**Hand-over note: visit to a bomb-disposal service's equipment workshop**

They need a tracked robot with a manipulator arm, a camera turret and a radio console, so that nobody has to walk up to a suspect package. They want 40 a year. Their own technicians will repair them with hand tools.

**What it must do**
- Lift 2.3 kg at full reach, and pick things off the floor 700 mm ahead of the tracks.
- Swing the arm 80° to either side with the tracks standing still.
- Take hold of objects up to 90 mm across, and turn them 150° each way.
- Give a view ahead, to both sides, behind and down to the gripper, from at least 400 mm above the floor. They swap cameras, so the mount must suit the 1/4-20 tripod thread.
- Drive at 0.8 m/s, climb a 20° ramp forwards, and pass over a 40 mm high object between the tracks.
- Work for 1.5 hours at an average draw of 110 W, then take fresh batteries in the field without tools.
- If the radio link drops, or anyone presses a stop on the robot or the console, tracks and arm must stop and stay put, on the ramp and with the load. The picture must stay on.

**Limits**
- Robot no more than 850 mm long and 550 mm wide with the camera looking ahead, not counting the arm.
- Robot, batteries and console together no more than 50 kg. Two people lift the robot.
- The console shuts into a carrying case of at most 480 x 380 x 170 mm and runs on its own battery.
- Outdoor use, IP62.
- A failed track motor must come out without taking the track off.

---

**1. The load at full reach sets the torques**

The mass budget is 36.4 kg: platform 18, packs 1.4, arm, turret and cables 10, console 7. Adding up the pieces gives nearer 42 kg, an estimate still to be weighed, so I size the track drives for 38 kg of robot and load. For the arm I allow 5 kg, centred 0.58 m from the shoulder; 2 kg of it is the hand. The load hangs 1.035 m out.

| Joint | Needs, N m | Has, N m |
|---|---|---|
| Shoulder | 9.81 x (2.3 x 1.035 + 5 x 0.58) = 52 | 6 x 32 x 0.32 = 61 |
| Elbow | 9.81 x (2.3 x 0.66 + 3.2 x 0.37) = 27 | 3.3 x 30 x 0.32 = 32 |
| Wrist pitch | 9.81 x (2.3 x 0.34 + 2 x 0.18) = 11 | 400 x 0.0347 = 13.9 at the weaker end of travel |

The 0.32 is the efficiency of a dry worm.

**2. Arm in front, turret behind**

The arm turns 188 mm ahead of the hull's middle and the turret 198 mm behind it, so the camera, out to the right, looks past the arm and the turret's weight helps to balance it. The worst case for tipping is the arm straight out to one side. About the track's centre line the load and arm give 2.3 x 0.84 + 5 x 0.39 = 3.9 kg m, and the other 31 kg give 31 x 0.19 = 5.9 kg m, a little less when the camera is on the same side. That holds on level ground; a cross slope eats into the margin. A tilt sensor on the arm board therefore limits the reach toward the low side; the limits have to be worked out. It has no hold on the tracks, so the arm must be drawn in before the robot drives across a slope. A rule alone won't keep it upright: the arm board needs a line that stops the tracks while the arm is out too far, and that isn't in the model yet.

**3. Track motors at opposite corners**

Two motors on one axle line would be simplest to wire. Each reaches 215 mm inward from the hull's side, and the hull is 270 mm wide, so they can't lie end to end. The right track is therefore driven at the rear and the left at the front.

Ten pockets in each 160 mm nylon wheel take the belt's lugs, which gives a working radius of 81.6 mm. At 105 rpm that is 0.90 m/s. Pull is 2 x 8.5 / 0.0816 = 208 N; a 20° ramp needs 38 x 9.81 x sin 20° = 127 N.

The wheel's axle has its own two bearings. The motor's keyed shaft only slides into it, so the motor draws out inboard with wheel and belt in place.

**4. Worms for shoulder and elbow, a linear actuator for the wrist**

An actuator on a lever is the simplest joint drive. Over the shoulder's 143° it would keep only cos 71.5° = 0.32 of its lever at the ends. Shoulder and elbow therefore get worm sets of 32:1 and 30:1. The wrist needs only 90°, and there a 400 N self-locking actuator does the job.

The shoulder's motor lies beside the gear case and drives the worm by a 1:1 chain. The elbow's motor lies along the upper arm. A greased worm can't be trusted to hold, so both motors have power-off brakes.

The arm tubes are 30 x 2.5 mm. The full shoulder moment gives 52,000 / 1,372 = 38 MPa, low for 6061-T6, which yields at about 240 MPa; the cross bolts' holes lie on the neutral axis.

**5. A base that slips before it breaks**

If the robot skids round with its gripper against a wall, the tracks turn the hull with 104 N x 0.381 m = 40 N m. Of that, 40 x 1.035 / 1.22 = 34 N m reach the arm's base, nearly three times what its worm gearmotor is rated for. The base gear is therefore clamped between friction discs and slips at 2 x 2,280 N x 0.16 x 34.5 mm = 25 N m. That is still 25 x 18 / 80 = 5.6 N m at the gearmotor's shaft, which is rated for 3; its maker has to confirm that peak, or a stronger one must go in. Two 6005 bearings, 36 mm apart between centres, take the tipping moment as 52 / 0.036 = 1.4 kN each.

The motor gives 12 N m at the base. With the load at full reach it can swing the arm on cross slopes up to about 13° (52 x sin 13° = 12).

**6. Parallel jaws on a rolling hand**

Jaws that swing like scissors would push a round object out. Parallel links of 58 mm keep the faces parallel and open them 2 x 58 x sin 60° = 100 mm. One worm between two wheels moves both fingers, and a clutch limits them to 6 N m together, about 52 N a jaw. Holding 2.3 kg then needs a friction coefficient of 22.6 / (2 x 52) = 0.22, which suits rubber pads. Wrist roll has its own clutch, set to 3 N m.

**7. Batteries inside the track loops**

One 25.6 V, 3.3 Ah pack lasts 84 / 110 = 0.77 h, so two are needed: 169 / 110 = 1.54 h. Inside the hull they would lie under a deck with 18 screws. Instead each sits in a box on the hull's side, pressed on a foam gasket by two knurled screws. Draw latches on top of the box would stand 12 mm high where only 25 mm is free under the belt, and 18 mm under its lugs; that leaves a finger 13 mm at best. So a bar is welded across the box's outer face, and its ends are screwed to two posts on the hull, where fingers have over 25 mm on every side. The posts also set how far the gasket is squeezed. The screws come right out, so each spare box has a pair of its own.

**8. A stop that cuts power and keeps the picture**

Two relays feed the drives. Either stop button or a lost signal drops them, and six brakes close: two on the tracks, one each on shoulder, elbow, wrist roll and gripper. The last two are there because a suspect package mustn't turn or drop at a stop, and gear friction alone can't be trusted with that. With 0.02 N m at the motor they hold 0.02 x 172 x 50 / 18 = 9.6 N m at the roll and 0.02 x 246 x 15 = 74 N m at the fingers, more than the clutches pass. The gripper's brake lies behind its motor in the roll spindle, which is bored 104 mm deep for it. Camera, transmitter and sensors are fed ahead of the relays. The track brakes hold 2 x 0.4 x 66 / 0.0816 = 647 N before gear friction.

**9. Cables**

Ten leads leave the deck at a 30-pole plug and loop behind the base. Five motors take 10 of its poles, four brakes 8, the gripper camera 4 and the potentiometers 8, because three of these share their supply. Those for the arm go on beside the shoulder and outside the tubes under ties, where they are easy to replace; the gripper's leads pass through the roll spindle. Leads under the deck have service loops, so it can be lifted and set aside.

**How it is made, at 40 a year**
- No moulds or dies. Hull, deck, battery boxes and console panel are laser-cut 5052-H32, folded where needed; bends have a 4 mm inside radius in 3 mm sheet.
- Arm and turret bodies are milled from 6061-T6. Inside corners keep a cutter's radius, 9 mm in the turret's deep housing.
- Slewing spindles are turned from 7075-T6, worms from C45.
- Wheels are turned and milled PA6, rollers turned acetal.
- Bought: gearmotors, actuator, bearings, seals, bronze worm wheels, belts, packs, track driver, radios, cameras and the console's hard case.

**Assembly and service**
1. Weld and coat the hull; fit motors, axle units, wheels, roller rails and battery mounts.
2. Close the belts with their hinge pins and tension them by the idlers' jack screws, 6 mm each way.
3. Fit the fuse, brake resistor and electronics tray.
4. Build the base drive into the deck, connect it, close the hull and screw the battery boxes on by hand.
5. Build the shoulder on the base and work outward along the tubes to the gripper. The elbow's gear case and the wrist roll come ready from the bench; each clutch is set as its unit is built.
6. Finish the turret, tie the cables, wire the console and test.

**Check against the brief**
- 2.3 kg at full reach: met on torque at all three pitch joints. How long the shoulder's driver bears a stall is to be tested.
- Floor at 700 mm: met. With the upper arm 85° forward, the forearm 22° and the hand 33° below level, the tip is about 820 mm ahead.
- Arm swing 80°: met, 90° each side.
- Objects of 90 mm, turned 150°: met, 100 mm and 180°.
- Camera: met. It sits 441 mm up when level, pans from 90° right to 180° left, tilts 45° down, and has a 1/4-20 mount.
- 0.8 m/s: met, 0.90.
- 20° ramp: pull is enough; grip and balance to be tested. Backing up steep ramps is the doubtful case.
- 40 mm object: met, 48 mm under the hull.
- 1.5 hours: not met yet. New, warm packs last 2% longer than that; cold packs will fall short. Each pack needs more capacity, and so more weight; how much has to be measured in the cold, and its fit in the box checked.
- Battery change without tools: met. Two knurled screws hold each box; their heads are 20 mm across and face outward.
- Stop and hold: met except at the base. Tracks, shoulder, elbow, wrist roll and gripper have brakes; base and wrist pitch have self-locking drives. On the ramp the base may have to hold 52 x sin 20° = 18 N m, under its clutch's 25 but over its motor's 12. Unless the maker vouches for the worm at that load, a stronger gearmotor must go in; a brake on the motor wouldn't relieve the worm.
- 850 x 550 mm: met, about 750 x 490 including the transmitter's antenna and the lamp.
- 50 kg: met on the 42 kg estimate; to be weighed. Without the console that is 35 kg, or 17.5 kg for each of two people at the end handles.
- Console case: met, 428 x 304 x 150 mm, about 330 deep over handle and hinges, with a 12 V battery.
- IP62: to be tested. It rests on gaskets, lip seals and the bought units' ratings. The console's joysticks and monitor have no rating and its charge jack has no cap; sealed units and a cap must be fitted first.
- Track motor out with the track on: met. Its shaft draws back 17 mm to clear the axle block, and 24 mm are free behind the motor.
- Repair with hand tools: motors, boards and leads need keys, spanners, cutters for the cable ties, and a hammer and punch for the pins at the base pinion, actuator and gripper. Worm wheels, cranks and bearings are press fits; whether a hand puller and a vice will do for them is to be tried.
- 40 a year: the processes suit it; not costed.

The model below still lacks the larger packs, the arm board's line to the tracks and the console's sealed units and jack cap. I won't release it without them, nor before the tilt sensor's limits are worked out and the base's gearmotor is settled.

design.py (build123d, millimetres) builds the pieces and their assembly, and ends with product, the parts list, where each made piece names the folder of its shop programs. Its other words: bodies: what moves as one, the first standing still; joins: how the copies of a body hold; joints: a tree, each at 0 in the pose drawn; loops: pins that close a linkage; couples: gears, screws, belts and cables; rolls: how it runs on the floor; cables: drawn only; order: each copy with the way it comes from, and how far; show: about six seconds of the product at work; along: threaded on before the wire is fixed; beside: lies by the product; yearly: how many are made in a year; spec: the ratings, loads, sizes and flows of such a product; drives: what moves each axis; tools: tool points with their payload; tolerances: datums, sizes and fits that matter, by piece. Part 1 of 6:

FILE: design.py
"""Tracked inspection robot with a five-axis arm, a camera turret and its radio console."""

import math
from contextlib import contextmanager
from functools import cache, partial

from build123d import *


PX, NX, PY, NY, PZ, NZ = (1, 0, 0), (-1, 0, 0), (0, 1, 0), (0, -1, 0), (0, 0, 1), (0, 0, -1)
BOTH = (-1, 1)
CUT = Mode.SUBTRACT


def polar(radius, angle):
    return radius * math.cos(math.radians(angle)), radius * math.sin(math.radians(angle))


def ring(radius, count, first=0):
    return [polar(radius, first + 360 * k / count) for k in range(count)]


def grid(us, vs):
    return [(u, v) for u in us for v in vs]


def corners(u, v):
    return grid((-u, u), (-v, v))


def row(start, end, count):
    return [start + (end - start) * k / (count - 1) for k in range(count)]


# Standard parts
PITCH = {2: 0.4, 2.5: 0.45, 3: 0.5, 4: 0.7, 5: 0.8, 6: 1, 8: 1.25, 10: 0.75}  # M10 is the fine thread of a potentiometer's bush
CLEARANCE = {2: 2.4, 2.5: 2.9, 3: 3.4, 4: 4.5, 5: 5.5, 6: 6.6}  # ISO 273, medium
CAP_HEAD = {2: 3.8, 2.5: 4.5, 3: 5.5, 4: 7, 5: 8.5, 6: 10}  # ISO 4762
BUTTON_HEAD = {2.5: 4.7, 3: 5.7, 4: 7.6, 5: 9.5, 6: 10.5}  # ISO 7380
COUNTERBORE = {3: 6, 4: 7.5, 5: 9.5, 6: 11}
SUNK_HEAD = 2.24  # ISO 10642: head diameter over thread diameter
CLINCH_HOLE = 5.4  # for M4 self-clinching nuts
BEARINGS = {  # bore, outside, width, outside of the inner ring
    "725": (5, 16, 5, 8.5), "7000": (10, 26, 8, 15.1), "7001": (12, 28, 8, 17.1),  # angular contact, for the worms' thrust
    "6001": (12, 28, 8, 17.1), "6005": (25, 47, 12, 32), "6801": (12, 21, 5, 14.9),
    "6802": (15, 24, 5, 17.9), "6804": (20, 32, 7, 23.8), "6806": (30, 42, 7, 33.8), "6902": (15, 28, 7, 19.2), "6903": (17, 30, 7, 21.2)}
KEYWAY = {12: (4, 2.5, 1.8), 17: (5, 3, 2.3)}  # DIN 6885 by shaft: width, depth in the shaft, depth in the hub
SLIP = 0.04  # comes off a shaft or spigot that is pushed in by hand
PRESS = 0.02  # comes off a bore that grips a pin or a bearing's outer ring
LEAD_IN = 0.5
EDGE_BREAK = 0.3  # on the cut edges of large plates; it isn't drawn
SLEW_SEAL, SHOULDER_SEAL, ELBOW_SEAL = (70, 78, 5), (12, 22, 7), (10, 17, 3)  # shaft seals: shaft, seat, width
LEAD_HOLE, BUNDLE_HOLE = 9, 12  # for the grommets of one lead and of several

# Tracks
WHEELBASE, TRACK_Y = 564, 190.5
WHEEL_D, WHEEL_HALF = 160, 29
BELT_W, BELT_T, CLEAT_H = 102, 3.5, 3
CLEAT_ROWS, CLEAT_W, CLEAT_SWEEP, CLEAT_T = 52, 30, 11, 4
AXLE_Z = WHEEL_D / 2 + BELT_T + CLEAT_H
POCKETS, LUGS = 10, 32
LUG_L, LUG_W, LUG_TIP, LUG_H = 12, 16, 11, 7  # tapered to find the wheel's pockets
LACED_ROW, LACING_X, LACING_L = 5, -110.5, 15
WHEEL_HOLES, WHEEL_HOLE_D = ring(51, 6), 30
WHEEL_BOLT_R, WHEEL_SLOT_W, WHEEL_SLOT_DEPTH, WHEEL_SLOT_ARC = 22, 10.5, 9, 44
RIM_SCREWS = ring(73, POCKETS, 18)
WHEEL_HOLLOW = (30, 68.5, 24)  # inner and outer radius and depth of the recess in each half
WHEEL_CLOCK, IDLER_TURN = -18, -36
ROLLERS, ROLLER_D, ROLLER_W = row(-200, 200, 13), 30, 12
ROLLER_Z = BELT_T + CLEAT_H + ROLLER_D / 2
RAIL_L, RAIL_W, RAIL_LOW, RAIL_GROOVE, RAIL_TOP = 422, 33, -5.5, 9.5, 15.5
GUIDE_W, GUIDE_T, GUIDE_LOW, GUIDE_FLARE = 19, 2.5, -12.5, 7
BRACKET_X, BRACKET_L, BRACKET_TOP = 93, 154, 70
BRACKET_RAIL_SCREWS = grid((-61, -27, 27, 61), (-6, 6))
BRACKET_HULL_SCREWS = grid((-55, 0, 55), (64,))

# Hull
SHEET, BEND_R, THIN_SHEET = 3, 4, 1.5
HULL_Y, BELLY_Z, RIM_Z, RIM_W = 135, 48, 143, 28
FLOOR_END, RIM_END, NOSE_X = 296, 262, 335
RELIEF_SLIT = SHEET / 2  # the root gap of the seam that closes it
SLOPE_TOP, SLOPE_FOOT = (298, RIM_Z), (NOSE_X, 126)
END_PATH = [(FLOOR_END, BELLY_Z), (311, BELLY_Z), (NOSE_X, 72), SLOPE_FOOT, SLOPE_TOP, (RIM_END, RIM_Z)]
SLOPE = math.degrees(math.atan2(SLOPE_TOP[1] - SLOPE_FOOT[1], SLOPE_FOOT[0] - SLOPE_TOP[0]))
SLOPE_FITTINGS = {"fuse": (-96, 12.5), "red": (-72, 5.1), "green": (-60, 5.1), "switch": (0, 6.2), "jack": (43, 8.2), "stop": (85, 7.2)}  # place across, hole
DECK_Z, DECK_T, DECK_REAR, DECK_FRONT = 148, 4, -280, 296
DECK_SCREW_Y = 117
DECK_SCREWS = grid((-245, -155, -65, 65, 155, 245), (-DECK_SCREW_Y, DECK_SCREW_Y)) + grid((-271, 271), (-70, 0, 70))
STIFFENER_Y, STIFFENER_L, STIFFENER_W, STIFFENER_H = 72, 500, 10, 15
STIFFENER_SCREWS = row(-235, 235, 6)
ARM_PLUG_AT = (88, 43)
HANDLE_Z, HANDLE_T, HANDLE_REACH, HANDLE_SEAT, HANDLE_SCREWS = 106, 18, 34, 12, (-48, 48)
BOX_X, BOX_Z, BOX_L, BOX_H, BOX_DEPTH = 15, 106, 268, 70, 66
BAY_SCREWS, BAY_T, BAY_DEPTH, BAY_LEAD_IN, SOCKET_X = grid((-110, 110), (0,)), 5, 61, 2, -85
BAY_NECK, BAY_FLANGE, BAY_RIM, BAY_LIP, BAY_HORN = 3.5, 7, 4.8, 15, 15
BOX_GASKET_T, BOX_GASKET_GAP = 6, 3.7  # free and squeezed
GASKET_GAP, WELD_GAP = 1, 0.2  # a foam gasket is squeezed to this
PACK, PACK_X = (135, 54, 54), 15  # eight 26650 cells
BATTERY_POSTS, POST_HEX = grid((-144, 144), (0,)), 10  # from the middle of a battery box

# Axle units, measured outward from the hull's side
AXLE_SCREWS, AXLE_PILOT, AXLE_TRAVEL = corners(14, 23), 34, 6
AXLE_FLANGE, AXLE_GASKET_W, AXLE_PLAY, BLOCK_LIP = (72, 63, 12), 5, 0.2, 4  # the flange: length, height, corner radius
AXLE_BEARINGS, AXLE_SEAL, SEAL_SLEEVE = (-26, 6), (17, 25, 4), 5.5
BLOCK_W, BLOCK_H, BLOCK_END, MOTOR_PLATE_T = 44, 55, -50, 5
WHEEL_SEAT = TRACK_Y - HULL_Y - WHEEL_HALF
HUB_D, HUB_END, CAP_END = 24, 52, 83
HUB_BACK, MOTOR_KEYWAY_END = AXLE_BEARINGS[1] + 8 + SEAL_SLEEVE, BLOCK_END + 15
AXLE_KEY, TRACK_MOTOR_KEY = (34.5, 25), (13, 16)  # middle and length; the motor's from its face
TRACK_MOTOR_SCREWS = ring(17.5, 4, 45)
AXLE_BOSS, JACK_X, JACK_Z, JACK_H = 36, -49.5, 9, 16
JACK_SCREWS = grid((JACK_X,), (-12, 12))

# Electronics
TRAY_AT, TRAY_L, TRAY_W = (-40, 0, BELLY_Z + 10), 290, 200
TRAY_SCREWS = corners(136, 91)
BOARD_T, BOARD_LIFT = 2, 8
POWER_BOARD, POWER_BOARD_AT = (130, 80), (-72, -44)
JOINT_BOARD, JOINT_BOARDS_AT = (130, 80), ((62, -44), (62, 44))
TILT_SENSOR_AT = (30, 0)  # on the arm board
THERMAL_PAD, THERMAL_PAD_AT = (55, 25), (-25, 16)  # on the arm board, under the bridges of shoulder and elbow
POWER_PLUGS = {"battery": (-10, 16), "tracks": (52, 16), "arm": (-20, -6), "hand": (-20, -13.5), "eye": (4, -32), "turret": (21, -32), "receiver": (42, -32),
               "dump": (42.5, 16), "enable": (-12, 2), "brakes": (-57, -24), **{name: (x, -32) for name, x in zip(("jack", "switch", "stop", "red", "green"), row(-48, -8, 5))}}
MOTOR_PLUGS, SENSOR_PLUGS, JOINT_SUPPLY, JOINT_SIGNAL = grid(row(-39, 45, 4), (32,)), grid(row(-30, 42, 4), (-32,)), (-57, 4), (-57, -18)
LEAD_D, BUNDLE_R, FOREARM_BUNDLE_ANGLE, UPPER_ARM_TIES, FOREARM_TIES = 3.5, 21, 150, (125, 225), (172, 248)
TRACK_DRIVER_AT, TRACK_DRIVER_SCREWS, RECEIVER_AT = (-58, 46), corners(34, 27), (-120, 46)
MAIN_FUSE_AT, MAIN_FUSE_STUDS, MAIN_FUSE_H = (-208, 52), grid((0,), (-34, 34)), 24
RESISTOR_AT, RESISTOR_STUDS, RESISTOR_END, UNIT_FOOT_T = (-222, -50), corners(18.5, 17.5), 44, 3

# Spur gears of module 1
PINION_TEETH, SLEW_TEETH, ROLL_TEETH, TILT_TEETH = 18, 80, 50, 60
PINION_FACE, PINION_L, PINION_HUB, PINION_SCREW_Z = 9, 15, 14, 12
SLEW_FACE, SLEW_BORE, SLEW_SCREWS = 8, 42, ring(27, 4)
SLEW_CENTRES, ROLL_CENTRES, TILT_CENTRES = ((PINION_TEETH + teeth) / 2 for teeth in (SLEW_TEETH, ROLL_TEETH, TILT_TEETH))
SLEW_SPACER = 24
BACKLASH = 0.12

# Worm sets: module, pitch diameter of the worm, its length, teeth and width of the wheel
SHOULDER_SET, ELBOW_SET, GRIP_SET = (2, 23, 36, 32, 18), (1.5, 18, 26, 30, 14), (1.5, 18, 13, 15, 10)
SHOULDER_HEX, ELBOW_HEX, WORM_SHIM, HUB_KEY = 14, 16, 0.3, 40
SHOULDER_CENTRES, ELBOW_CENTRES, GRIP_CENTRES = ((m * z + d) / 2 for m, d, _, z, _ in (SHOULDER_SET, ELBOW_SET, GRIP_SET))

YAW, LEAN, FOREARM_DIP, HAND_DIP, JAW_ANGLE, CAMERA_DIP = -47, -3.75, 43, 67.5, 6, 18

# Yaw drive, measured from the deck's top
ARM_X = 188
YAW_SCREWS, YAW_HEAD_D, YAW_HEAD_TOP = corners(40, 40), SLEW_SEAL[0], 7  # four M6 on an 80 square
YAW_GEAR_Z, YAW_FLOOR, YAW_SLAB, YAW_NECK, YAW_BOTTOM = -20, -32, -36, -45, -83
YAW_PINION_TOP, YAW_MOTOR_PILOT, YAW_MOTOR_SHAFT, YAW_MOTOR_T = YAW_GEAR_Z + SLEW_FACE + 0.5, 22, 8, 31
YAW_MOTOR_SCREWS, RETAINER_SCREWS = corners(11, 26), ring(28, 4, 45)
YAW_GEAR_BORE, YAW_CLUTCH_D, YAW_RING_T, YAW_SPRING_Z, YAW_SPRING_H = 62, 76, 5, -6.5, 5.7
YAW_CLUTCH_SCREWS, YAW_CLUTCH_PINS = ring(26, 6, 30), ring(26, 2)
STOP_LUG_R, STOP_LUG_W, STOP_LUG_H = 32.5, 8, 5
STOP_SCREWS = [polar(37, s * 105) for s in BOTH]  # the lug meets a screw's head 3 degrees past each end

# Shoulder, measured from its axis
SHOULDER_H, TABLE_D, TABLE_LOW, TABLE_TOP, TABLE_PAD = 82, 124, -80, -66, 22
TABLE_SCREWS = ring(14, 4, 45)
ARM_LEADS, LEAD_PITCH, LEAD_CLAMP_X, LEAD_CLAMP_Y, LEAD_CLAMP_H = 9, 3.6, 48, 27, 7.2
UPRIGHT_WEB, UPRIGHT_FACE, UPRIGHT_TOE, UPRIGHT_FOOT = -32, -37, -51, -58
UPRIGHT_SCREWS, UPRIGHT_DOWEL = grid((-21, 21), (-43.5,)), (0, -44)
CASE_BACK, CASE_FRONT, CASE_OUT, WORM_Y = -77, 42, 60, 41
CASE_SCREWS, CASE_DOWEL, THRUST_WASHER_T = grid((-21, 21), (36, 49)), (0, WORM_Y), 1.5
CASE_COVER_SCREWS = grid((-35, 35), (-30, 24))
CASE_CAP_SCREWS = [(WORM_Y + y, SHOULDER_CENTRES + z) for y, z in corners(13.5, 13.5)]
PLATE_SCREWS = [(WORM_Y + y, SHOULDER_CENTRES + z) for y, z in corners(12, 22)]
PLATE_T, CHAIN_PITCH, SPROCKET_TEETH, CHAIN_SPAN = 10, 6.35, 30, 16  # ANSI 25 chain
SHOULDER_MOTOR_Y = WORM_Y - CHAIN_SPAN * CHAIN_PITCH
SHOULDER_MOTOR_X, SHOULDER_MOTOR_SCREWS = -79, ring(20, 4, 45)
FLANGE_HALF, FLANGE_T, FLANGE_FLOOR, FLANGE_SPIGOT, FLANGE_SCREWS = 38, 4, 6, 60, corners(32, 32)
SPROCKET_X, SPROCKET_HUB, SPROCKET_T = -88, 10, 2.8
POT_SCREWS, POT_MOUNT_T, POT_SINK, POT_FIT = grid((-17,), (-4.5, 4.5)), 8, 2.5, 6.05  # slips over a 6 mm shaft
SHOULDER_POT_SCREW_Y, WRIST_POT_SCREW_Y = -32.5, -8
POT_LUG, POT_WEB = polar(7.8, -45), 3.5  # at mid travel the shaft's flat faces the lug; no joint takes it further than 140 degrees from there

# Upper arm, measured from the shoulder
TUBE_D, TUBE_WALL, SOCKET_AF = 30, 2.5, 40
TUBE_X, HUB_W, HUB_TOP, COLLAR_H, HUB_SEAT = 32, 42, 63, 18, 28
COLLAR_SCREWS = corners(15.5, 15.5)
ELBOW_AT = (13, 373)

# Elbow, measured from its axis
ELBOW_TUBE_X = TUBE_X - ELBOW_AT[0]
ELBOW_BACK, ELBOW_LOW, ELBOW_TOP, ELBOW_SIDE, ELBOW_SPLIT = -50, -36, 28, 26, -16
ELBOW_FRONT = ELBOW_TUBE_X + SOCKET_AF / 2
ELBOW_SOCKET_END, ELBOW_SEAT, ELBOW_BOLT_Z = -66, -33, -51
ELBOW_COVER_SCREWS = grid((-9, 12, 33), (-29.5,))
ELBOW_FAR_SCREWS = [(31, 19)]
ELBOW_CAP_SCREWS = [(x - ELBOW_CENTRES, y) for x, y in corners(12.5, 12)]
ELBOW_MOTOR_Z, COUPLING_TOP, COUPLING_L, CLAMP_Z, CLAMP_T = -66, -40, 23, -104, 11
CRANK_IN, CRANK_T, CRANK_HEX = 27, 8, 12
ELBOW_LIP, ELBOW_POT_FACE, ELBOW_POT_SCREW_Y = 3.5, 41, 37.4
SLIT = 3.2  # cut with an end mill

# Forearm, measured from the elbow along the tube
FOREARM_Z, FOREARM_L = 84, 310
KNUCKLE_SCREWS, KNUCKLE_DOWEL = grid((28, 44), (71, 87)), (36, 79)
KNUCKLE_FRONT, KNUCKLE_END, KNUCKLE_SEAT, KNUCKLE_BOLT_X = 52, 86, 54, 69
SADDLE_X, SADDLE_T, ACTUATOR_PIVOT = 87, 14, (66, 121)
ACTUATOR_TUBE, ACTUATOR_ROD, ACTUATOR_MOTOR_X = 174, 160, 24
FORK_END, FORK_SEAT, FORK_BOLT_X, FORK_GAP = -50, -24, -37, 23

# Hand, measured from the wrist
LEVER_PIN, LINK_END, ROLL_Z = (7, 53), 68, 10
LINK_SCREWS = grid((-10, 10), (-15, 5))
ROLL_BLOCK_X, ROLL_BLOCK_END, ROLL_PLATE_X, ROLL_PLATE_END = 74, 101, 190, 200
ROLL_MOTOR_ANGLE, ROLL_POT_ANGLE, ROLL_BELLY, ROLL_LEAD_X = 212, 152, -37, 79
ROLL_MOTOR_AT, ROLL_POT_AT = polar(ROLL_CENTRES, ROLL_MOTOR_ANGLE), polar(ROLL_CENTRES, ROLL_POT_ANGLE)
ROLL_BLOCK_SCREWS = [(-14, 18.5), (15, 18.5), (0, -28.5)]
SPINE_SCREWS, SPINE_DOWELS = grid((80, 96, 195), (-10, 8)), [(79, -19), (96, -1), (195, -19), (195, -1)]
SPINE_SIDES, SPINE_RIB_W, SPINE_RIB_H = (-24, 13), 8, 18
RIB_SCREW, RIB_SCREW_SUNK = (SPINE_SIDES[1] - SPINE_RIB_W / 2, ROLL_BELLY + SPINE_RIB_H - SPINE_RIB_W / 2), 4.2
GUARD_SCREWS, GUARD_Z, SPINE_T, FRICTION_T = grid((81, 93), (0,)), 25, 4, 1
ROLL_GEAR_X, ROLL_GEAR_FACE, ROLL_GEAR_BORE, PALM_X, PALM_T = 206, 6, 33, 217, 10
ROLL_CLUTCH_D, ROLL_GEAR_RECESS, ROLL_SPRING_H, ROLL_TAB_W, ROLL_TAB_R = 42, 3, 2.7, 5, 15.1
ROLL_PINION_FACE, ROLL_PINION_L, ROLL_PINION_SCREW_Z = ROLL_GEAR_FACE + 1, 12, 9.5
SMALL_MOTOR_R, GRIP_MOTOR_SCREWS = 8.5, ring(8, 3)
PALM_SCREWS, PALM_SPIGOT, SENSOR_FACE = ring(18, 4, 45), 29, 4

# Gripper, measured from the middle of its worm
GRIP_X, GRIP_HALF, GRIP_PLATE_T, GRIP_WORM_BORE = 243, 21, 4, 9
GRIP_THRUST_T, CLUTCH_PLATE_T, GRIP_SPRING_H, CLUTCH_FLAT, EYE_LEAD_X = 5, 3, 2, 3.4, -23
NOSE_AT, FINGER_LINK, FOLLOWER_OFFSET = 18, 58, (-7, 15)
GRIP_PLATE_SCREWS = grid((PALM_X + PALM_T / 2 - GRIP_X,), (-19.5, 19.5)) + grid((NOSE_AT + 4,), (-6, 6))
FINGER_HEX, LINK_GAP, LINK_HALF, JAW_L, PAD_T = 8, 14, 20, 62, 2
FINGER_SHAFT_D, FINGER_WAIST_D, FINGER_WAIST = 9, 7.8, 3  # over the hexagon's corners; diameter and half length of the waist
EYE_SCREWS = grid((-10,), (-10.5, 10.5))

# Turret, measured from the deck under its column
TURRET_X, COLUMN_D, COLUMN_WALL = -198, 70, 4
FOOT_FLOOR, FOOT_H, FOOT_SCREWS = 5, 16, ring(45, 6, 30)
COLUMN_TOP, HEAD_LOW, HEAD_TOP = 160, 130, 181
FOOT_RING, HEAD_RING = (10.5, 0), (150, 60)  # height and first angle of three screws
COLUMN_LEAD_Z, SPINDLE_LEAD_Z = 24, 199
STAY_Z, STAY_T, WHIP_AT = 47, 13, (-65, 50)
PLUG_R, PLUG_ANGLE = 65, 120
PLUG_AT = polar(PLUG_R, PLUG_ANGLE)
TURRET_BACK, TURRET_FRONT = -46, 58
BEAM_END, BEAM_LOW, BEAM_TOP, BEAM_WALL, LID_T = 56, 175, 220, 4, 6
LID_SCREWS, PAN_SPINDLE_SCREWS = row(-92, 40, 7), ring(21, 4, 45)
PAN_MOTOR_ANGLE = 124.9
PAN_STOP_PINS, PAN_STOP_Z = [polar(34.5, -45 + s * 36) for s in BOTH], 192.5  # a screw in the beam meets one just past each end
TOWER_IN, TOWER_OUT, TOWER_TOP, TOWER_WALL = -104, -167, 397, 5.5
LID_POCKET, LID_POCKET_DEPTH = (TURRET_BACK + 16, TURRET_FRONT - 16, TOWER_IN + 6, -34), 3.5  # in the beam lid's underside
TOWER_SCREWS, TOWER_BLOCK_L = grid((-24, 36), (190, 207)), 28
TOWER_BLOCK_SCREWS = grid((TOWER_IN + 9, TOWER_IN + 20), (186, 203))
TURRET_LEAD_D, TOWER_LEAD, TOWER_FLOOR_LEAD, TOWER_BACK_LEAD, BEAM_LEAD = 2.2, (6, 199), (6, -142), (-152, 205), (8, 202)
COVER_XS = (TURRET_BACK + TOWER_WALL / 2, TURRET_FRONT - TOWER_WALL / 2)
COVER_ZS = (BEAM_LOW + TOWER_WALL / 2, TOWER_TOP - TOWER_WALL / 2)
COVER_SCREWS = grid(COVER_XS, row(*COVER_ZS, 8)) + grid(row(*COVER_XS, 5)[1:-1], COVER_ZS)
TOWER_LID_SCREWS = grid(COVER_XS, row(TOWER_OUT + 13, TOWER_IN - 10, 3))
TILT_AT, TILT_FACE = (-5, 345), 6
TILT_MOTOR_SCREWS, CARTRIDGE_SCREWS = grid((-9, 9), (-24, 9)), ring(14.5, 3, 90)
TILT_STOP_PIN, TILT_STOP_SCREWS = polar(14.5, 180), [polar(14.5, angle) for angle in (115, 290)]  # they meet 3 degrees past each end
TRANSMITTER_SCREWS = grid((-30, 40), (-136,))

# Camera head, measured from the tilt axis at the cover's face
TILT_BLOCK_END, TILT_CAP_T, TILT_HEX = -47, 4, 9
TILT_CAP_SCREWS = grid((-7.5, 7.5), (-13, 17))
CAMERA_Y, CAMERA_TOP, CAMERA_SCREW_X = -35, -20, -29
CAMERA_HALF, CAMERA_PLUG_Z, TILT_GAP = 32, -46, 2
LAMP_Y, LAMP_Z, LAMP_D, LAMP_T, LAMP_BACK = -40, 62, 74, 28, -20
LAMP_SCREWS, LED_SCREWS = grid((-41, -33), (10,)), ring(25, 3, 90)

# Console, measured from the middle of its underside
CONSOLE_AT, CONSOLE_TURN = (569, -419), -68
CONSOLE_L, CONSOLE_W, CONSOLE_H, CONSOLE_LID_H, LID_LEAN = 428, 304, 106, 44, 16
PANEL_L, PANEL_W, PANEL_T, PANEL_LEDGE = 396, 272, 2, 8
PANEL_SCREWS = grid((-150, 0, 150), (-129, 129)) + grid((-191, 191), (0,))
STICKS = [(-140, -46), (-70, -40), (6, -40), (78, -58), (158, -58)]
CONSOLE_POWER = (-142, 75)
TOGGLES, GUARDED_TOGGLES = [CONSOLE_POWER, (-77, 108), (80, 92), (131, 104), (146, 38)], [(75, -12), (119, -8), (168, -10)]
CONSOLE_STOP, CONSOLE_LAMP, CONSOLE_JACK = (-112, 84), (-141, 104), (-175, 70)
CONSOLE_ANTENNAS, CONSOLE_LEAD = [(-178, 114), (178, 114)], (-55, 118)
CONSOLE_TRAY_SCREWS, PANEL_Z = corners(158, 93), CONSOLE_H - 2
CONSOLE_BATTERY, BATTERY_Y, STRAP_X, STRAP_Y = (151, 94, 65), 48, -20, 35
SCREEN_AT, PATCH_AT = (-8, 95), (-66, 242)
LID_FITTING_SCREWS = grid((-25, 25), (0,))


# ---------------------------------------------------------------- Sketches and holes

WAYS = {"X": PX, "Y": PY, "Z": PZ}


def spot(axis, level, point):
    """The point (u, v) of the plane across an axis: (y, z) across X, (x, z) across Y, (x, y) across Z."""
    u, v = point
    return {"X": (level, u, v), "Y": (u, level, v), "Z": (u, v, level)}[axis]


def on(axis, level, points):
    return [spot(axis, level, point) for point in points]


def along(at, way, x_way=None):
    """A place whose z points along way."""
    return Location(Plane(at, x_dir=x_way, z_dir=way))


def facing(face, axis):
    return face if face.normal_at().dot(Vector(WAYS[axis])) > 0 else -face


def sketch(axis, level, outline):
    """A polygon across an axis; a corner (u, v, radius) is rounded."""
    points = [Vector(spot(axis, level, corner[:2])) for corner in outline]
    turns = []
    for k, (point, corner) in enumerate(zip(points, outline)):
        if len(corner) == 2 or not corner[2]:
            turns.append([point])
            continue
        back, ahead = (points[k - 1] - point).normalized(), (points[(k + 1) % len(points)] - point).normalized()
        half, radius = math.radians(back.get_angle(ahead)) / 2, corner[2]
        middle = point + (back + ahead).normalized() * (radius / math.sin(half) - radius)
        turns.append([point + back * (radius / math.tan(half)), middle, point + ahead * (radius / math.tan(half))])
    edges = []
    for turn, following in zip(turns, turns[1:] + turns[:1]):
        if len(turn) == 3:
            edges.append(Edge.make_three_point_arc(*turn))
        if (following[0] - turn[-1]).length > 1e-6:
            edges.append(Edge.make_line(turn[-1], following[0]))
    return facing(Face(Wire(edges)), axis)


def rect(axis, level, u0, u1, v0, v1, radius=0):
    return sketch(axis, level, [(u0, v0, radius), (u1, v0, radius), (u1, v1, radius), (u0, v1, radius)])


def disc(axis, level, d, centre=(0, 0)):
    return Face(Wire.make_circle(d / 2, Plane(spot(axis, level, centre), z_dir=WAYS[axis])))


def regular(axis, level, sides, across_flats, centre=(0, 0), first=0):
    radius = across_flats / 2 / math.cos(math.pi / sides)
    return sketch(axis, level, [(centre[0] + u, centre[1] + v) for u, v in ring(radius, sides, first)])


def octagon(axis, level, across_flats, centre=(0, 0)):
    return regular(axis, level, 8, across_flats, centre, 22.5)


def section(outline):
    """The half section (radius, z) of a round piece."""
    return sketch("Y", 0, outline)


def folded(axis, level, path, thickness, radius):
    """The section of a bent sheet: path is its outer face, and the metal lies to the left of it."""
    lefts = [Vector(a[1] - b[1], b[0] - a[0]).normalized() for a, b in zip(path, path[1:])]
    outer, inner = [], []
    for k, point in enumerate(path):
        before, after, bent = lefts[max(k - 1, 0)], lefts[min(k, len(lefts) - 1)], 0 < k < len(lefts)
        shift = (before + after) * (thickness / (1 + before.dot(after)))
        outer.append((*point, (radius + thickness) * bent))
        inner.append((point[0] + shift.X, point[1] + shift.Y, radius * bent))
    return sketch(axis, level, outer + inner[::-1])


HOLES = []  # the hole table that the programs are written from: kind, mouth, way, half section


def sink(points, way, outline, kind="drilled"):
    """Cuts a round hole of that half section at each point of a face that looks along way."""
    HOLES.extend((kind, tuple(point), tuple(way), outline) for point in points)
    tool = Solid.revolve(section([(0, outline[0][1]), *outline] + ([(0, outline[-1][1])] if outline[-1][0] else [])), 360, Axis.Z)
    add([along(point, way) * tool for point in points], mode=CUT)


def drill_point(d, depth, angle=140):
    return [(d / 2, -depth), (0, -depth - d / 2 / math.tan(math.radians(angle / 2)))]


def drilled(points, way, d, depth, blind=False):
    sink(points, way, [(d / 2, 0), *(drill_point(d, depth) if blind else [(d / 2, -depth)])])


def clear(points, way, size, depth):
    drilled(points, way, CLEARANCE[size], depth)


def tapped(points, way, size, depth, through=False):
    """A metric thread at its major diameter; under a blind one the tap drill goes two pitches deeper."""
    core = size - PITCH[size]
    rest = [] if through else [(core / 2, -depth), *drill_point(core, depth + 2 * PITCH[size])]
    sink(points, way, [(size / 2, 0), (size / 2, -depth), *rest], "tapped")


def countersunk(points, way, size, depth):
    head, shank = size * SUNK_HEAD / 2, CLEARANCE[size] / 2
    sink(points, way, [(head, 0), (shank, shank - head), (shank, -depth)])


def counterbored(points, way, size, depth, head):
    wide, shank = COUNTERBORE[size] / 2, CLEARANCE[size] / 2
    sink(points, way, [(wide, 0), (wide, -head), (shank, -head), (shank, -depth)])


def seat(points, way, d, depth, blind=False):
    """A reamed or bored H7 hole with its lead-in."""
    lead = LEAD_IN if d > 8 else 0.3
    sink(points, way, [(d / 2 + lead, 0), (d / 2, -lead), *(drill_point(d, depth) if blind else [(d / 2, -depth)])], "seat")


def bore_keyway(axis, level, length, shaft):
    width, _, depth = KEYWAY[shaft]
    extrude(rect(axis, level, 0, shaft / 2 + depth, -width / 2, width / 2), length, mode=CUT)


def bore_hexagon(axis, level, length, across_flats):
    """Drilled from the face at level, then broached; its corners lie along x."""
    drilled(on(axis, level, [(0, 0)]), WAYS[axis], round(across_flats - 0.06, 1), length)
    extrude(regular(axis, level, 6, across_flats), -length, mode=CUT)


def shaft_keyway(shaft, middle, length):
    width, depth, _ = KEYWAY[shaft]
    extrude(rect("X", shaft / 2 - depth, -width / 2, width / 2, middle - length / 2, middle + length / 2, width / 2), depth, mode=CUT)


def shaft_flat(d, start, end, depth=0.5):
    extrude(rect("X", d / 2 - depth, -d, d, start, end), d, mode=CUT)


def shaft_hexagon(across_flats, start, length):
    """A press fit in its hub, so that the joint has no play there."""
    extrude(disc("Z", start, 2 * across_flats) - regular("Z", start, 6, across_flats + PRESS), length, mode=CUT)


def stepped(*steps, bore=0):
    """The half section of a shaft: its first z, then (diameter, z where that ends) for each step. Both ends have a lead-in."""
    z, outline = steps[0], []
    for d, end in steps[1:]:
        outline += [(d / 2, z), (d / 2, end)]
        z = end
    (r0, z0), (r1, z1) = outline[0], outline[-1]
    outline = [(r0 - LEAD_IN, z0), (r0, z0 + LEAD_IN), *outline[1:-1], (r1, z1 - LEAD_IN), (r1 - LEAD_IN, z1)]
    return section([(bore / 2, z0), *outline, (bore / 2, z1)])


# ---------------------------------------------------------------- Teeth

def gear_outline(level, module, teeth, backlash=BACKLASH, turn=0):
    """Involute teeth of 20 degrees, the first on +x."""
    pitch = module * teeth / 2
    base, tip, root = pitch * math.cos(math.radians(20)), pitch + module, pitch - 1.25 * module
    involute = lambda radius: math.degrees(math.sqrt((radius / base) ** 2 - 1) - math.acos(base / radius))
    half = lambda radius: math.degrees((math.pi * module / 2 - backlash) / (2 * pitch)) + involute(pitch) - involute(max(radius, base))
    foot, edges = max(base, root + 0.3 * module), []
    for k in range(teeth):
        at = lambda radius, angle: spot("Z", level, polar(radius, turn + 360 * k / teeth + angle))
        heel = min(half(foot) + math.degrees((0.25 if teeth > 16 else 0.05) * module / root), 0.9 * 180 / teeth)
        for s in BOTH:
            edges.append(Edge.make_line(at(root, s * heel), at(foot, s * half(foot))))
            edges.append(Edge.make_three_point_arc(*(at(radius, s * half(radius)) for radius in (foot, pitch, tip))))
        edges.append(Edge.make_three_point_arc(at(tip, -half(tip)), at(tip, 0), at(tip, half(tip))))
        edges.append(Edge.make_line(at(root, heel), at(root, 360 / teeth - heel)))
    return facing(Face(Wire(edges)), "Z")


def hobbed_flank(worm_set, radius, level, side):
    """The angle from a tooth's middle at which a hob of the worm's own size leaves its flank."""
    module, d, _, teeth, _ = worm_set
    pitch, cuts = module * teeth / 2, []
    for swing in range(-45, 46):
        near, ahead = polar(radius, swing)
        away = pitch + d / 2 - near
        if (height := math.hypot(away, level) - d / 2) <= 1.3 * module:
            groove = math.pi * module / 4 + height * math.tan(math.radians(20)) - BACKLASH / 2
            cuts.append(side * swing + math.degrees((groove - side * (ahead - module / 2 * math.atan2(level, away))) / pitch))
    return side * min(cuts)


def hobbed_gap(worm_set):
    """The gap after the first tooth of a right-handed, throated worm wheel about z = 0."""
    module, d, _, teeth, width = worm_set
    centres, sections = (module * teeth + d) / 2, []
    for level in row(-width / 2 - 0.1, width / 2 + 0.1, 5):
        root = centres - math.sqrt((d / 2 + 1.25 * module) ** 2 - level ** 2)
        radii = row(root, module * (teeth / 2 + 1.6), 5)
        near, far = ([(*polar(r, first + hobbed_flank(worm_set, r, level, s)), level) for r in radii] for first, s in ((0, 1), (360 / teeth, -1)))
        flanks = [Edge.make_spline(list(map(Vector, points)), parameters=row(0, 1, 5)) for points in (near, far[::-1])]
        mouth = Edge.make_three_point_arc(near[-1], (*polar(radii[-1], 180 / teeth), level), far[-1])
        sections.append(Wire([flanks[0], mouth, flanks[1], Edge.make_line(far[0], near[0])]))
    return Solid.make_loft(sections)


def worm_groove(worm_set):
    """Cuts the single right-handed start of a worm about z = 0; the groove passes +x there."""
    module, d, length, _, _ = worm_set
    lead, slope = math.pi * module, math.tan(math.radians(20))
    root, over = d / 2 - 1.25 * module, d / 2 + 1.2 * module
    half = lambda radius: lead / 4 + (radius - d / 2) * slope
    gap = section([(root, -half(root)), (over, -half(over)), (over, half(over)), (root, half(root))])
    turn = Solid.sweep(gap, Wire([Edge.make_helix(lead, lead, d / 2)]), is_frenet=True)
    count = math.ceil(length / 2 / lead + 0.5)
    for k in range(-count, count):
        add(Pos(0, 0, k * lead) * turn, mode=CUT, clean=False)


def meshed(teeth, turn, toward, mate, near=0):
    """How far the mate of a spur gear stands turned, when it lies in the direction toward."""
    step, exact = 360 / mate, toward + 180 - (180 - (toward - turn) * teeth) / mate
    return exact + step * round((near - exact) / step)


# ---------------------------------------------------------------- Hull

def side_holes():
    """The holes in the hull's right side, as (x, z, diameter, length of a slot). The left side is the same, turned end for end."""
    holes = []
    for x, travel in ((-WHEELBASE / 2, 0), (WHEELBASE / 2, 2 * AXLE_TRAVEL)):  # the idler sits on slots
        holes += [(x, AXLE_Z, AXLE_PILOT + 0.3, travel), *((x + u, AXLE_Z + v, CLEARANCE[4], travel) for u, v in AXLE_SCREWS)]
    holes += [(x, z, CLINCH_HOLE, 0) for x, z in side_nuts()]
    return holes + [(BOX_X + SOCKET_X, BOX_Z, 18.5, 0)]


def side_nuts():
    return [(s * BRACKET_X + x, z) for s in BOTH for x, z in BRACKET_HULL_SCREWS] + [(BOX_X + x, BOX_Z + z) for x, z in BAY_SCREWS + BATTERY_POSTS] + \
           [(WHEELBASE / 2 + x, AXLE_Z + z) for x, z in JACK_SCREWS]


def side_outline():
    """The flat of a hull side between its bends, with ears that close the ends. Its bend reliefs are slits in line with the ends' butt seams, and are welded shut with them."""
    low, high = BELLY_Z + SHEET + BEND_R, RIM_Z - SHEET - BEND_R
    half = [(FLOOR_END, low), (FLOOR_END, low + 2), (FLOOR_END + RELIEF_SLIT, low + 2), (FLOOR_END + RELIEF_SLIT, BELLY_Z),
            *((x, z, BEND_R + SHEET) for x, z in END_PATH[1:-1]),
            (RIM_END + RELIEF_SLIT, RIM_Z), (RIM_END + RELIEF_SLIT, high - 2), (RIM_END, high - 2), (RIM_END, high)]
    return half + [(-corner[0], *corner[1:]) for corner in half[::-1]]


def floor_studs():
    return [(at[0] + x, at[1] + y) for at, studs in ((MAIN_FUSE_AT, MAIN_FUSE_STUDS), (RESISTOR_AT, RESISTOR_STUDS)) for x, y in studs]


def make_hull_tub():
    low, high = BELLY_Z + SHEET + BEND_R, RIM_Z - SHEET - BEND_R
    with BuildPart() as tub:
        extrude(folded("X", -FLOOR_END, [(-HULL_Y, low), (-HULL_Y, BELLY_Z), (HULL_Y, BELLY_Z), (HULL_Y, low)], SHEET, BEND_R), 2 * FLOOR_END)
        extrude(folded("X", -RIM_END, [(HULL_Y, high), (HULL_Y, RIM_Z), (HULL_Y - RIM_W, RIM_Z)], SHEET, BEND_R), 2 * RIM_END)
        extrude(folded("X", -RIM_END, [(RIM_W - HULL_Y, RIM_Z), (-HULL_Y, RIM_Z), (-HULL_Y, high)], SHEET, BEND_R), 2 * RIM_END)
        for s, y in ((1, -HULL_Y), (-1, HULL_Y - SHEET)):
            extrude(sketch("Y", y, side_outline()), SHEET)
            extrude([rect("Y", y, s * x - (d + slot) / 2, s * x + (d + slot) / 2, z - d / 2, z + d / 2, d / 2) if slot else disc("Y", y, d, (s * x, z))
                     for x, z, d, slot in side_holes()], SHEET, mode=CUT)
        drilled(on("Z", RIM_Z, [(x, y) for x, y in DECK_SCREWS if abs(x) < RIM_END]), PZ, CLINCH_HOLE, SHEET)
        drilled(on("Z", BELLY_Z, [(TRAY_AT[0] + x, y) for x, y in TRAY_SCREWS]), NZ, 7.1, SHEET)
        drilled(on("Z", BELLY_Z, floor_studs()), NZ, 4, SHEET)
    return tub.part


def slope_place(y):
    """A place in the middle of a hull end's upper slope."""
    return Pos((SLOPE_TOP[0] + SLOPE_FOOT[0]) / 2, y, (SLOPE_TOP[1] + SLOPE_FOOT[1]) / 2) * Rot(0, SLOPE, 0)


def hull_end(fittings):
    with BuildPart() as end:
        extrude(folded("Y", SHEET - HULL_Y, END_PATH, SHEET, BEND_R), 2 * (HULL_Y - SHEET))
        drilled(on("Z", RIM_Z, [(x, y) for x, y in DECK_SCREWS if x > RIM_END]), PZ, CLINCH_HOLE, SHEET)
        drilled(on("X", NOSE_X, grid(HANDLE_SCREWS, (HANDLE_Z,))), PX, 6.4, SHEET)  # for M5 self-clinching nuts
        for y, d in fittings:
            drilled([slope_place(y).position], Plane(slope_place(y)).z_dir, d, SHEET)
    return end.part


def make_front_end():  # like the rear end
    return hull_end([])


def make_rear_end():
    with BuildPart() as end:
        add(hull_end(SLOPE_FITTINGS.values()))
        extrude(disc("Z", RIM_Z - SHEET, 24, (-TURRET_X - WHIP_AT[0], -WHIP_AT[1])), SHEET, mode=CUT)  # room for the antenna's nut
    return end.part


def deck_nuts():
    return [(TURRET_X + x, y) for x, y in FOOT_SCREWS]


def make_deck():
    with BuildPart() as deck:
        extrude(rect("Z", -DECK_T, DECK_REAR, DECK_FRONT, -HULL_Y, HULL_Y, 4), DECK_T)
        clear(on("Z", 0, DECK_SCREWS), PZ, 4, DECK_T)
        countersunk(on("Z", 0, grid(STIFFENER_SCREWS, (-STIFFENER_Y, STIFFENER_Y))), PZ, 4, DECK_T)
        countersunk(on("Z", 0, [(ARM_X + x, y) for x, y in YAW_SCREWS]), PZ, 6, DECK_T)
        drilled([(ARM_X, 0, 0)], PZ, SLEW_SEAL[1], DECK_T)
        drilled(on("Z", 0, deck_nuts()), PZ, CLINCH_HOLE, DECK_T)
        drilled(on("Z", 0, [ARM_PLUG_AT]), PZ, 18.5, DECK_T)
        drilled(on("Z", 0, [(TURRET_X + x, y) for x, y in (WHIP_AT, PLUG_AT)]), PZ, 12.2, DECK_T)
    return deck.part


def make_deck_gasket():  # squeezed to the 1 mm shims that its holes grip
    with BuildPart() as gasket:
        extrude(rect("Z", 0, DECK_REAR, DECK_FRONT, -HULL_Y, HULL_Y, 4), THIN_SHEET)
        extrude(rect("Z", 0, -RIM_END, RIM_END, RIM_W - HULL_Y, HULL_Y - RIM_W, 4), THIN_SHEET, mode=CUT)
        extrude(disc("Z", 0, 24, (TURRET_X + WHIP_AT[0], WHIP_AT[1])), THIN_SHEET, mode=CUT)
        drilled(on("Z", THIN_SHEET, DECK_SCREWS), PZ, 9.8, THIN_SHEET)
    return gasket.part


def make_deck_stiffener():
    with BuildPart() as stiffener:
        Box(STIFFENER_L, STIFFENER_W, STIFFENER_H, align=(Align.CENTER, Align.CENTER, Align.MAX))
        tapped(on("Z", 0, grid(STIFFENER_SCREWS, (0,))), PZ, 4, 10)
    return stiffener.part


def make_handle():
    with BuildPart() as handle:
        half = [(0, 56), (16, 56, 5), (HANDLE_REACH, 38, 5)]
        grip = [(0, 40), (12, 40, 6), (23, 29, 6)]
        extrude(sketch("Z", -HANDLE_T / 2, [*half, *((c[0], -c[1], *c[2:]) for c in half[::-1] + grip), *grip[::-1]]), HANDLE_T)
        drilled(on("X", HANDLE_REACH, grid(HANDLE_SCREWS, (0,))), PX, COUNTERBORE[5], HANDLE_REACH - HANDLE_SEAT)
        clear(on("X", 0, grid(HANDLE_SCREWS, (0,))), NX, 5, HANDLE_SEAT)
    return handle.part


def board_screws(size):
    return corners(size[0] / 2 - 4.5, size[1] / 2 - 4.5)


def tray_standoffs():
    boards = [(POWER_BOARD, POWER_BOARD_AT), *((JOINT_BOARD, at) for at in JOINT_BOARDS_AT)]
    return [(at[0] + x, at[1] + y) for size, at in boards for x, y in board_screws(size)] + \
           [(TRACK_DRIVER_AT[0] + x, TRACK_DRIVER_AT[1] + y) for x, y in TRACK_DRIVER_SCREWS]


def make_tray():
    with BuildPart() as tray:
        extrude(rect("Z", 0, -TRAY_L / 2, TRAY_L / 2, -TRAY_W / 2, TRAY_W / 2, 5), THIN_SHEET)
        clear(on("Z", 0, TRAY_SCREWS), NZ, 4, THIN_SHEET)
        drilled(on("Z", 0, tray_standoffs()), NZ, 4.2, THIN_SHEET)
        extrude([rect("Z", 0, x - 42, x + 42, y - 25, y + 25, 8) for x, y in (POWER_BOARD_AT, JOINT_BOARDS_AT[1])], THIN_SHEET, mode=CUT)  # under the arm board it stays whole, as its heat sink
    return tray.part


def bare_board(size):
    with BuildPart() as board:
        Box(*size, BOARD_T, align=(Align.CENTER, Align.CENTER, Align.MIN))
        drilled(on("Z", 0, board_screws(size)), NZ, 3.2, BOARD_T)
    return board.part


def make_power_board():
    return bare_board(POWER_BOARD)


def make_arm_board():
    return bare_board(JOINT_BOARD)


def make_hand_board():
    return bare_board(JOINT_BOARD)


# ---------------------------------------------------------------- Battery boxes

def make_battery_box():
    """A pan that is open toward the hull, whose side is y = 0; its four corners are lapped and welded tight."""
    x, z, bend, mouth = BOX_L / 2, BOX_H / 2, 2 * THIN_SHEET, -BAY_FLANGE - BOX_GASKET_GAP
    ear, relief = x - THIN_SHEET - WELD_GAP, bend + 1 - BOX_DEPTH
    with BuildPart() as box:
        extrude(folded("X", bend - x, [(mouth, z), (-BOX_DEPTH, z), (-BOX_DEPTH, -z), (mouth, -z)], THIN_SHEET, THIN_SHEET), 2 * (x - bend))
        extrude(folded("Z", bend - z, [(-x, mouth), (-x, -BOX_DEPTH), (x, -BOX_DEPTH), (x, mouth)], THIN_SHEET, THIN_SHEET), 2 * (z - bend))
        extrude([rect("Z", level, -ear, ear, relief, mouth) for level in (-z, z - THIN_SHEET)], THIN_SHEET)
        extrude([rect("X", level, relief, mouth, -z, z) for level in (-x, x - THIN_SHEET)], THIN_SHEET)
    return box.part


def make_battery_bar():
    """Welded across a battery box's outer face; its ends reach past the box to the posts."""
    face, end = -BOX_DEPTH - SHEET, BATTERY_POSTS[-1][0] + 10
    with BuildPart() as bar:
        extrude(rect("Y", face, -end, end, -10, 10, 10), SHEET)
        clear(on("Y", face, BATTERY_POSTS), NY, 5, SHEET)
    return bar.part


def make_battery_post():
    """Of hexagon bar. Its stud goes into the hull's side; a knurled screw draws the box's bar against its end."""
    with BuildPart() as post:
        extrude(regular("Z", 0, 6, POST_HEX), BOX_DEPTH)
        revolve(section([(0, -7), (1.5, -7), (2, -6.5), (2, 1), (0, 1)]), Axis.Z)
        tapped([(0, 0, BOX_DEPTH)], PZ, 5, 12)
    return post.part


def bay_outline(level, inset, radius):
    x, z = BOX_L / 2 - THIN_SHEET - 0.3 - inset, BOX_H / 2 - THIN_SHEET - 0.3 - inset
    return rect("Y", level, -x, x, -z, z, radius)


def make_battery_bay():
    """The spigot on the hull that a battery box slips over. Its flange backs the box's gasket all round.
    Its two horns reach nearly to the box's floor and keep the box square while its screws are turned."""
    between = BOX_L / 2 - BAY_HORN
    with BuildPart() as bay:
        extrude(bay_outline(-BAY_DEPTH, 0, 4), BAY_DEPTH - BAY_FLANGE)
        chamfer(bay.edges().group_by(Axis.Y)[0], BAY_LEAD_IN)
        extrude(bay_outline(-BAY_FLANGE, -BAY_RIM, 4), BAY_FLANGE - BAY_NECK)
        extrude(bay_outline(-BAY_NECK, 4, 8), BAY_NECK - GASKET_GAP)
        extrude(bay_outline(-GASKET_GAP, 9, 4), GASKET_GAP)
        extrude(bay_outline(-BAY_DEPTH, 4, 8.5), BAY_DEPTH - BAY_FLANGE, mode=CUT)
        extrude(bay_outline(-BAY_FLANGE, 9, 8.5), BAY_FLANGE - BAY_T, mode=CUT)
        extrude(rect("Y", -BAY_DEPTH, -between, between, -BOX_H, BOX_H), BAY_DEPTH - BAY_LIP, mode=CUT)
        clear(on("Y", -BAY_T, BAY_SCREWS), NY, 4, BAY_T)
        drilled(on("Y", -BAY_T, [(SOCKET_X, 0)]), NY, 18.5, BAY_T)
        extrude(rect("Y", -BAY_T, -62, 92, -20, 20, 8.5), BAY_T, mode=CUT)
    return bay.part


def make_bay_gasket():  # between the bay and the flat of the hull's side, squeezed by a third
    with BuildPart() as gasket:
        extrude(bay_outline(-THIN_SHEET, 4, 8) - bay_outline(-THIN_SHEET, 9, 4), THIN_SHEET)
    return gasket.part


def make_battery_gasket():
    """Soft closed-cell foam on the bay's flange; the box's mouth has sunk into it by 38% when the box's bar meets the posts."""
    face = -BAY_FLANGE - BOX_GASKET_T
    with BuildPart() as gasket:
        extrude(bay_outline(face, -BAY_RIM, 4) - bay_outline(face, 0, 4), BOX_GASKET_T)
    return gasket.part


# ---------------------------------------------------------------- Running gear

def flange_outline(level, inset=0):
    length, height, radius = AXLE_FLANGE
    return rect("Z", level, inset - length / 2, length / 2 - inset, inset - height / 2, height / 2 - inset, radius - inset)


def make_axle_housing():
    """Two sealed 6001 bearings behind a lip seal. The flange seats on the hull inside a gasket, which stays round the idler's slots over their whole travel."""
    inner, outer = AXLE_BEARINGS
    with BuildPart() as housing:
        revolve(stepped(inner, (AXLE_PILOT - SLIP, 0), (AXLE_BOSS, HUB_BACK - 1)), Axis.Z)
        extrude(flange_outline(GASKET_GAP), 5 - GASKET_GAP)
        extrude(flange_outline(0, AXLE_GASKET_W), GASKET_GAP)
        seat([(0, 0, inner)], NZ, 28, outer + 8 - inner)
        seat([(0, 0, HUB_BACK - 1)], PZ, AXLE_SEAL[1], SEAL_SLEEVE - 1)
        clear(on("Z", 0, AXLE_SCREWS), NZ, 4, 5)
    return housing.part


def make_axle_gasket():  # squeezed by a third in the flange's rebate
    with BuildPart() as gasket:
        extrude(flange_outline(0) - flange_outline(0, AXLE_GASKET_W), THIN_SHEET)
    return gasket.part


def make_seal_sleeve():  # the lip seal runs on it
    with BuildPart() as sleeve:
        revolve(stepped(0, (AXLE_SEAL[0], SEAL_SLEEVE)), Axis.Z)
        seat([(0, 0, 0)], NZ, 12, SEAL_SLEEVE)
    return sleeve.part

def nut_block(end):
    """The nut plate of an axle housing inside the hull. Its lip shuts the bearings in."""
    lip = AXLE_BEARINGS[0] - AXLE_PLAY
    with BuildPart() as block:
        extrude(rect("Z", end, -BLOCK_W / 2, BLOCK_W / 2, -BLOCK_H / 2, BLOCK_H / 2, 3), -SHEET - end)
        extrude([disc("Z", end, 20, (0, s * (BLOCK_H / 2 + 4))) for s in BOTH], -SHEET - end, mode=CUT)
        seat([(0, 0, -SHEET)], PZ, AXLE_PILOT, -SHEET - lip)
        drilled([(0, 0, -SHEET)], PZ, 24, BLOCK_LIP - SHEET - lip)
        tapped(on("Z", -SHEET, AXLE_SCREWS), PZ, 4, 13)
    return block.part


def make_axle_block():  # it carries the motor
    with BuildPart() as block:
        add(nut_block(BLOCK_END))
        drilled([(0, 0, BLOCK_END)], NZ, 37, AXLE_BEARINGS[0] - AXLE_PLAY - BLOCK_LIP - BLOCK_END)
        tapped(on("Z", BLOCK_END, AXLE_SCREWS), NZ, 4, 11)
    return block.part


def make_idler_block():  # short, so that the other track's motor has room to draw out of its axle
    return nut_block(AXLE_BEARINGS[0] - AXLE_PLAY - BLOCK_LIP)


def make_motor_plate():  # 42 mm gearhead: pilot 24, four M4 on a 35 circle
    with BuildPart() as plate:
        extrude(rect("Z", -MOTOR_PLATE_T, -BLOCK_W / 2, BLOCK_W / 2, -BLOCK_H / 2, BLOCK_H / 2, 3), MOTOR_PLATE_T)
        seat([(0, 0, -MOTOR_PLATE_T)], NZ, 24, MOTOR_PLATE_T)
        countersunk(on("Z", 0, TRACK_MOTOR_SCREWS), PZ, 4, MOTOR_PLATE_T)
        clear(on("Z", 0, AXLE_SCREWS), PZ, 4, MOTOR_PLATE_T)
    return plate.part


def wheel_axle(start, *head):
    inner, outer = AXLE_BEARINGS
    with BuildPart() as axle:
        revolve(stepped(start, *head, (16, inner), (12, outer + 8), (12 - SLIP, HUB_END - 0.5)), Axis.Z)
        tapped([(0, 0, HUB_END - 0.5)], PZ, 5, 14)
        shaft_keyway(12, *AXLE_KEY)
    return axle.part


def make_axle():
    """The motor's keyed shaft slides into its head, whose wall shuts the key in. No thrust reaches the gearhead, and the motor comes out with the wheel on."""
    start = BLOCK_END + 2
    with BuildPart() as axle:
        add(wheel_axle(start, (22, AXLE_BEARINGS[0] - 2)))
        seat([(0, 0, start)], NZ, 12, 16, blind=True)
        drilled([(11, 0, MOTOR_KEYWAY_END)], PX, 5, 6)  # the broach runs out into it
        bore_keyway("Z", start, MOTOR_KEYWAY_END - start, 12)  # for a key to DIN 6885
    return axle.part


def make_idler_axle():
    return wheel_axle(AXLE_BEARINGS[0] - BLOCK_LIP)


def spacer(bore, d, length):
    with BuildPart() as tube:
        revolve(section([(bore / 2, 0), (d / 2, 0), (d / 2, length), (bore / 2, length)]), Axis.Z)
    return tube.part


def make_axle_spacer():
    return spacer(12.2, 16, AXLE_BEARINGS[1] - AXLE_BEARINGS[0] - 8)


def make_wheel_hub():
    with BuildPart() as hub:
        revolve(section([(6, HUB_BACK), (28, HUB_BACK), (28, WHEEL_SEAT), (HUB_D / 2 - 0.05, WHEEL_SEAT), (HUB_D / 2 - 0.05, HUB_END - 1), (HUB_D / 2 - 1.05, HUB_END), (6, HUB_END)]), Axis.Z)
        seat([(0, 0, HUB_BACK)], NZ, 12, HUB_END - HUB_BACK)
        tapped(on("Z", WHEEL_SEAT, ring(WHEEL_BOLT_R, 3, WHEEL_CLOCK)), PZ, 5, 7, through=True)
        bore_keyway("Z", HUB_BACK, HUB_END - HUB_BACK, 12)
    return hub.part


def make_axle_cap():
    with BuildPart() as cap:
        revolve(stepped(HUB_END, (HUB_D - 0.1, CAP_END), bore=CLEARANCE[5]), Axis.Z)
        drilled([(0, 0, CAP_END)], PZ, 11, 3.5)
    return cap.part


def make_wheel_half():
    """Two halves, face to face at z = 0, make a wheel; their pockets take the belt's lugs."""
    with BuildPart() as wheel:
        Cylinder(WHEEL_D / 2, WHEEL_HALF, align=(Align.CENTER, Align.CENTER, Align.MIN))
        seat([(0, 0, WHEEL_HALF)], PZ, HUB_D, WHEEL_HALF)
        drilled(on("Z", WHEEL_HALF, WHEEL_HOLES), PZ, WHEEL_HOLE_D, WHEEL_HALF)
        with BuildSketch(Plane.XY.offset(WHEEL_HALF)):
            with PolarLocations(0, 3):
                SlotArc(Edge.make_circle(WHEEL_BOLT_R, start_angle=-WHEEL_SLOT_ARC / 2, end_angle=WHEEL_SLOT_ARC / 2), WHEEL_SLOT_W)
        extrude(amount=-WHEEL_SLOT_DEPTH, mode=CUT)
        clear(on("Z", WHEEL_HALF, ring(WHEEL_BOLT_R, 3)), PZ, 5, WHEEL_HALF)
        with BuildSketch():
            with PolarLocations(WHEEL_D / 2, POCKETS):
                RectangleRounded(2 * LUG_H + 3, LUG_L + 1, 3.2)
        extrude(amount=LUG_W / 2 + 1, mode=CUT)
        extrude(disc("Z", 0, 2 * WHEEL_HOLLOW[1]) - disc("Z", 0, 2 * WHEEL_HOLLOW[0]), WHEEL_HOLLOW[2], mode=CUT)
        sink(on("Z", WHEEL_HALF, RIM_SCREWS[::2]), PZ, [(3.5, 0), (3.5, -3), (1.9, -3), (1.9, -WHEEL_HALF)])
        drilled(on("Z", 0, RIM_SCREWS[1::2]), NZ, 2.7, 15, blind=True)
    return wheel.part


def make_jack_lug():
    """On the hull's side behind the idler, where a spanner reaches its screw with the belt on."""
    with BuildPart() as lug:
        extrude(rect("Z", 0, -5, 5, -18, 18, 2), JACK_H)
        clear(on("Z", JACK_H, [(0, v) for _, v in JACK_SCREWS]), PZ, 4, JACK_H)
        tapped([(-5, 0, JACK_Z)], NX, 5, 10, through=True)
    return lug.part


def make_roller():
    with BuildPart() as roller:
        revolve(section([(3.05, 0), (6, 0), (6, 0.5), (ROLLER_D / 2 - 1, 0.5), (ROLLER_D / 2, 1.5), (ROLLER_D / 2, ROLLER_W - 0.5), (ROLLER_D / 2 - 1, ROLLER_W + 0.5),
                         (8, ROLLER_W + 0.5), (8, 9.6), (3.05, 9.6)]), Axis.Z)
        seat([(0, 0, 0)], NZ, 6.1, 9.6)
    return roller.part


def make_roller_rail():
    end, side = RAIL_L / 2, GUIDE_W / 2
    mouth = [(end - GUIDE_FLARE, -side), (end, -side - 1.5), (end, side + 1.5), (end - GUIDE_FLARE, side)]
    with BuildPart() as rail:
        extrude(rect("X", -RAIL_L / 2, -RAIL_W / 2, RAIL_W / 2, RAIL_LOW, RAIL_TOP), RAIL_L)
        extrude(rect("X", -RAIL_L / 2, -side - GUIDE_T, side + GUIDE_T, GUIDE_LOW, RAIL_LOW), RAIL_L)  # two skirts guide the belt's lugs
        extrude(sketch("Z", GUIDE_LOW, mouth + [(-x, -y) for x, y in mouth]), RAIL_GROOVE - GUIDE_LOW, mode=CUT)
        extrude([rect("Z", RAIL_GROOVE, x - 19, x + 19, -7, 7, 7) for x in (-186, -BRACKET_X, 0, BRACKET_X, 186)], RAIL_TOP - RAIL_GROOVE, mode=CUT)
        for s, way in ((-1, NY), (1, PY)):
            tapped(on("Y", s * RAIL_W / 2, grid(ROLLERS, (0,))), way, 5, 7, through=True)
            tapped(on("Z", RAIL_TOP, [(s * BRACKET_X + x, y) for x, y in BRACKET_RAIL_SCREWS]), PZ, 4, RAIL_TOP - RAIL_GROOVE, through=True)
    return rail.part


def make_rail_bracket():
    """Its upright leg lies on the hull's side, at y = 0."""
    reach, low = TRACK_Y - HULL_Y, ROLLER_Z + RAIL_TOP
    with BuildPart() as bracket:
        extrude(folded("X", -BRACKET_L / 2, [(-reach - RAIL_W / 2, low), (0, low), (0, BRACKET_TOP)], SHEET, BEND_R), BRACKET_L)
        clear(on("Z", low, [(x, y - reach) for x, y in BRACKET_RAIL_SCREWS]), NZ, 4, SHEET)
        clear(on("Y", 0, BRACKET_HULL_SCREWS), PY, 4, SHEET)
    return bracket.part
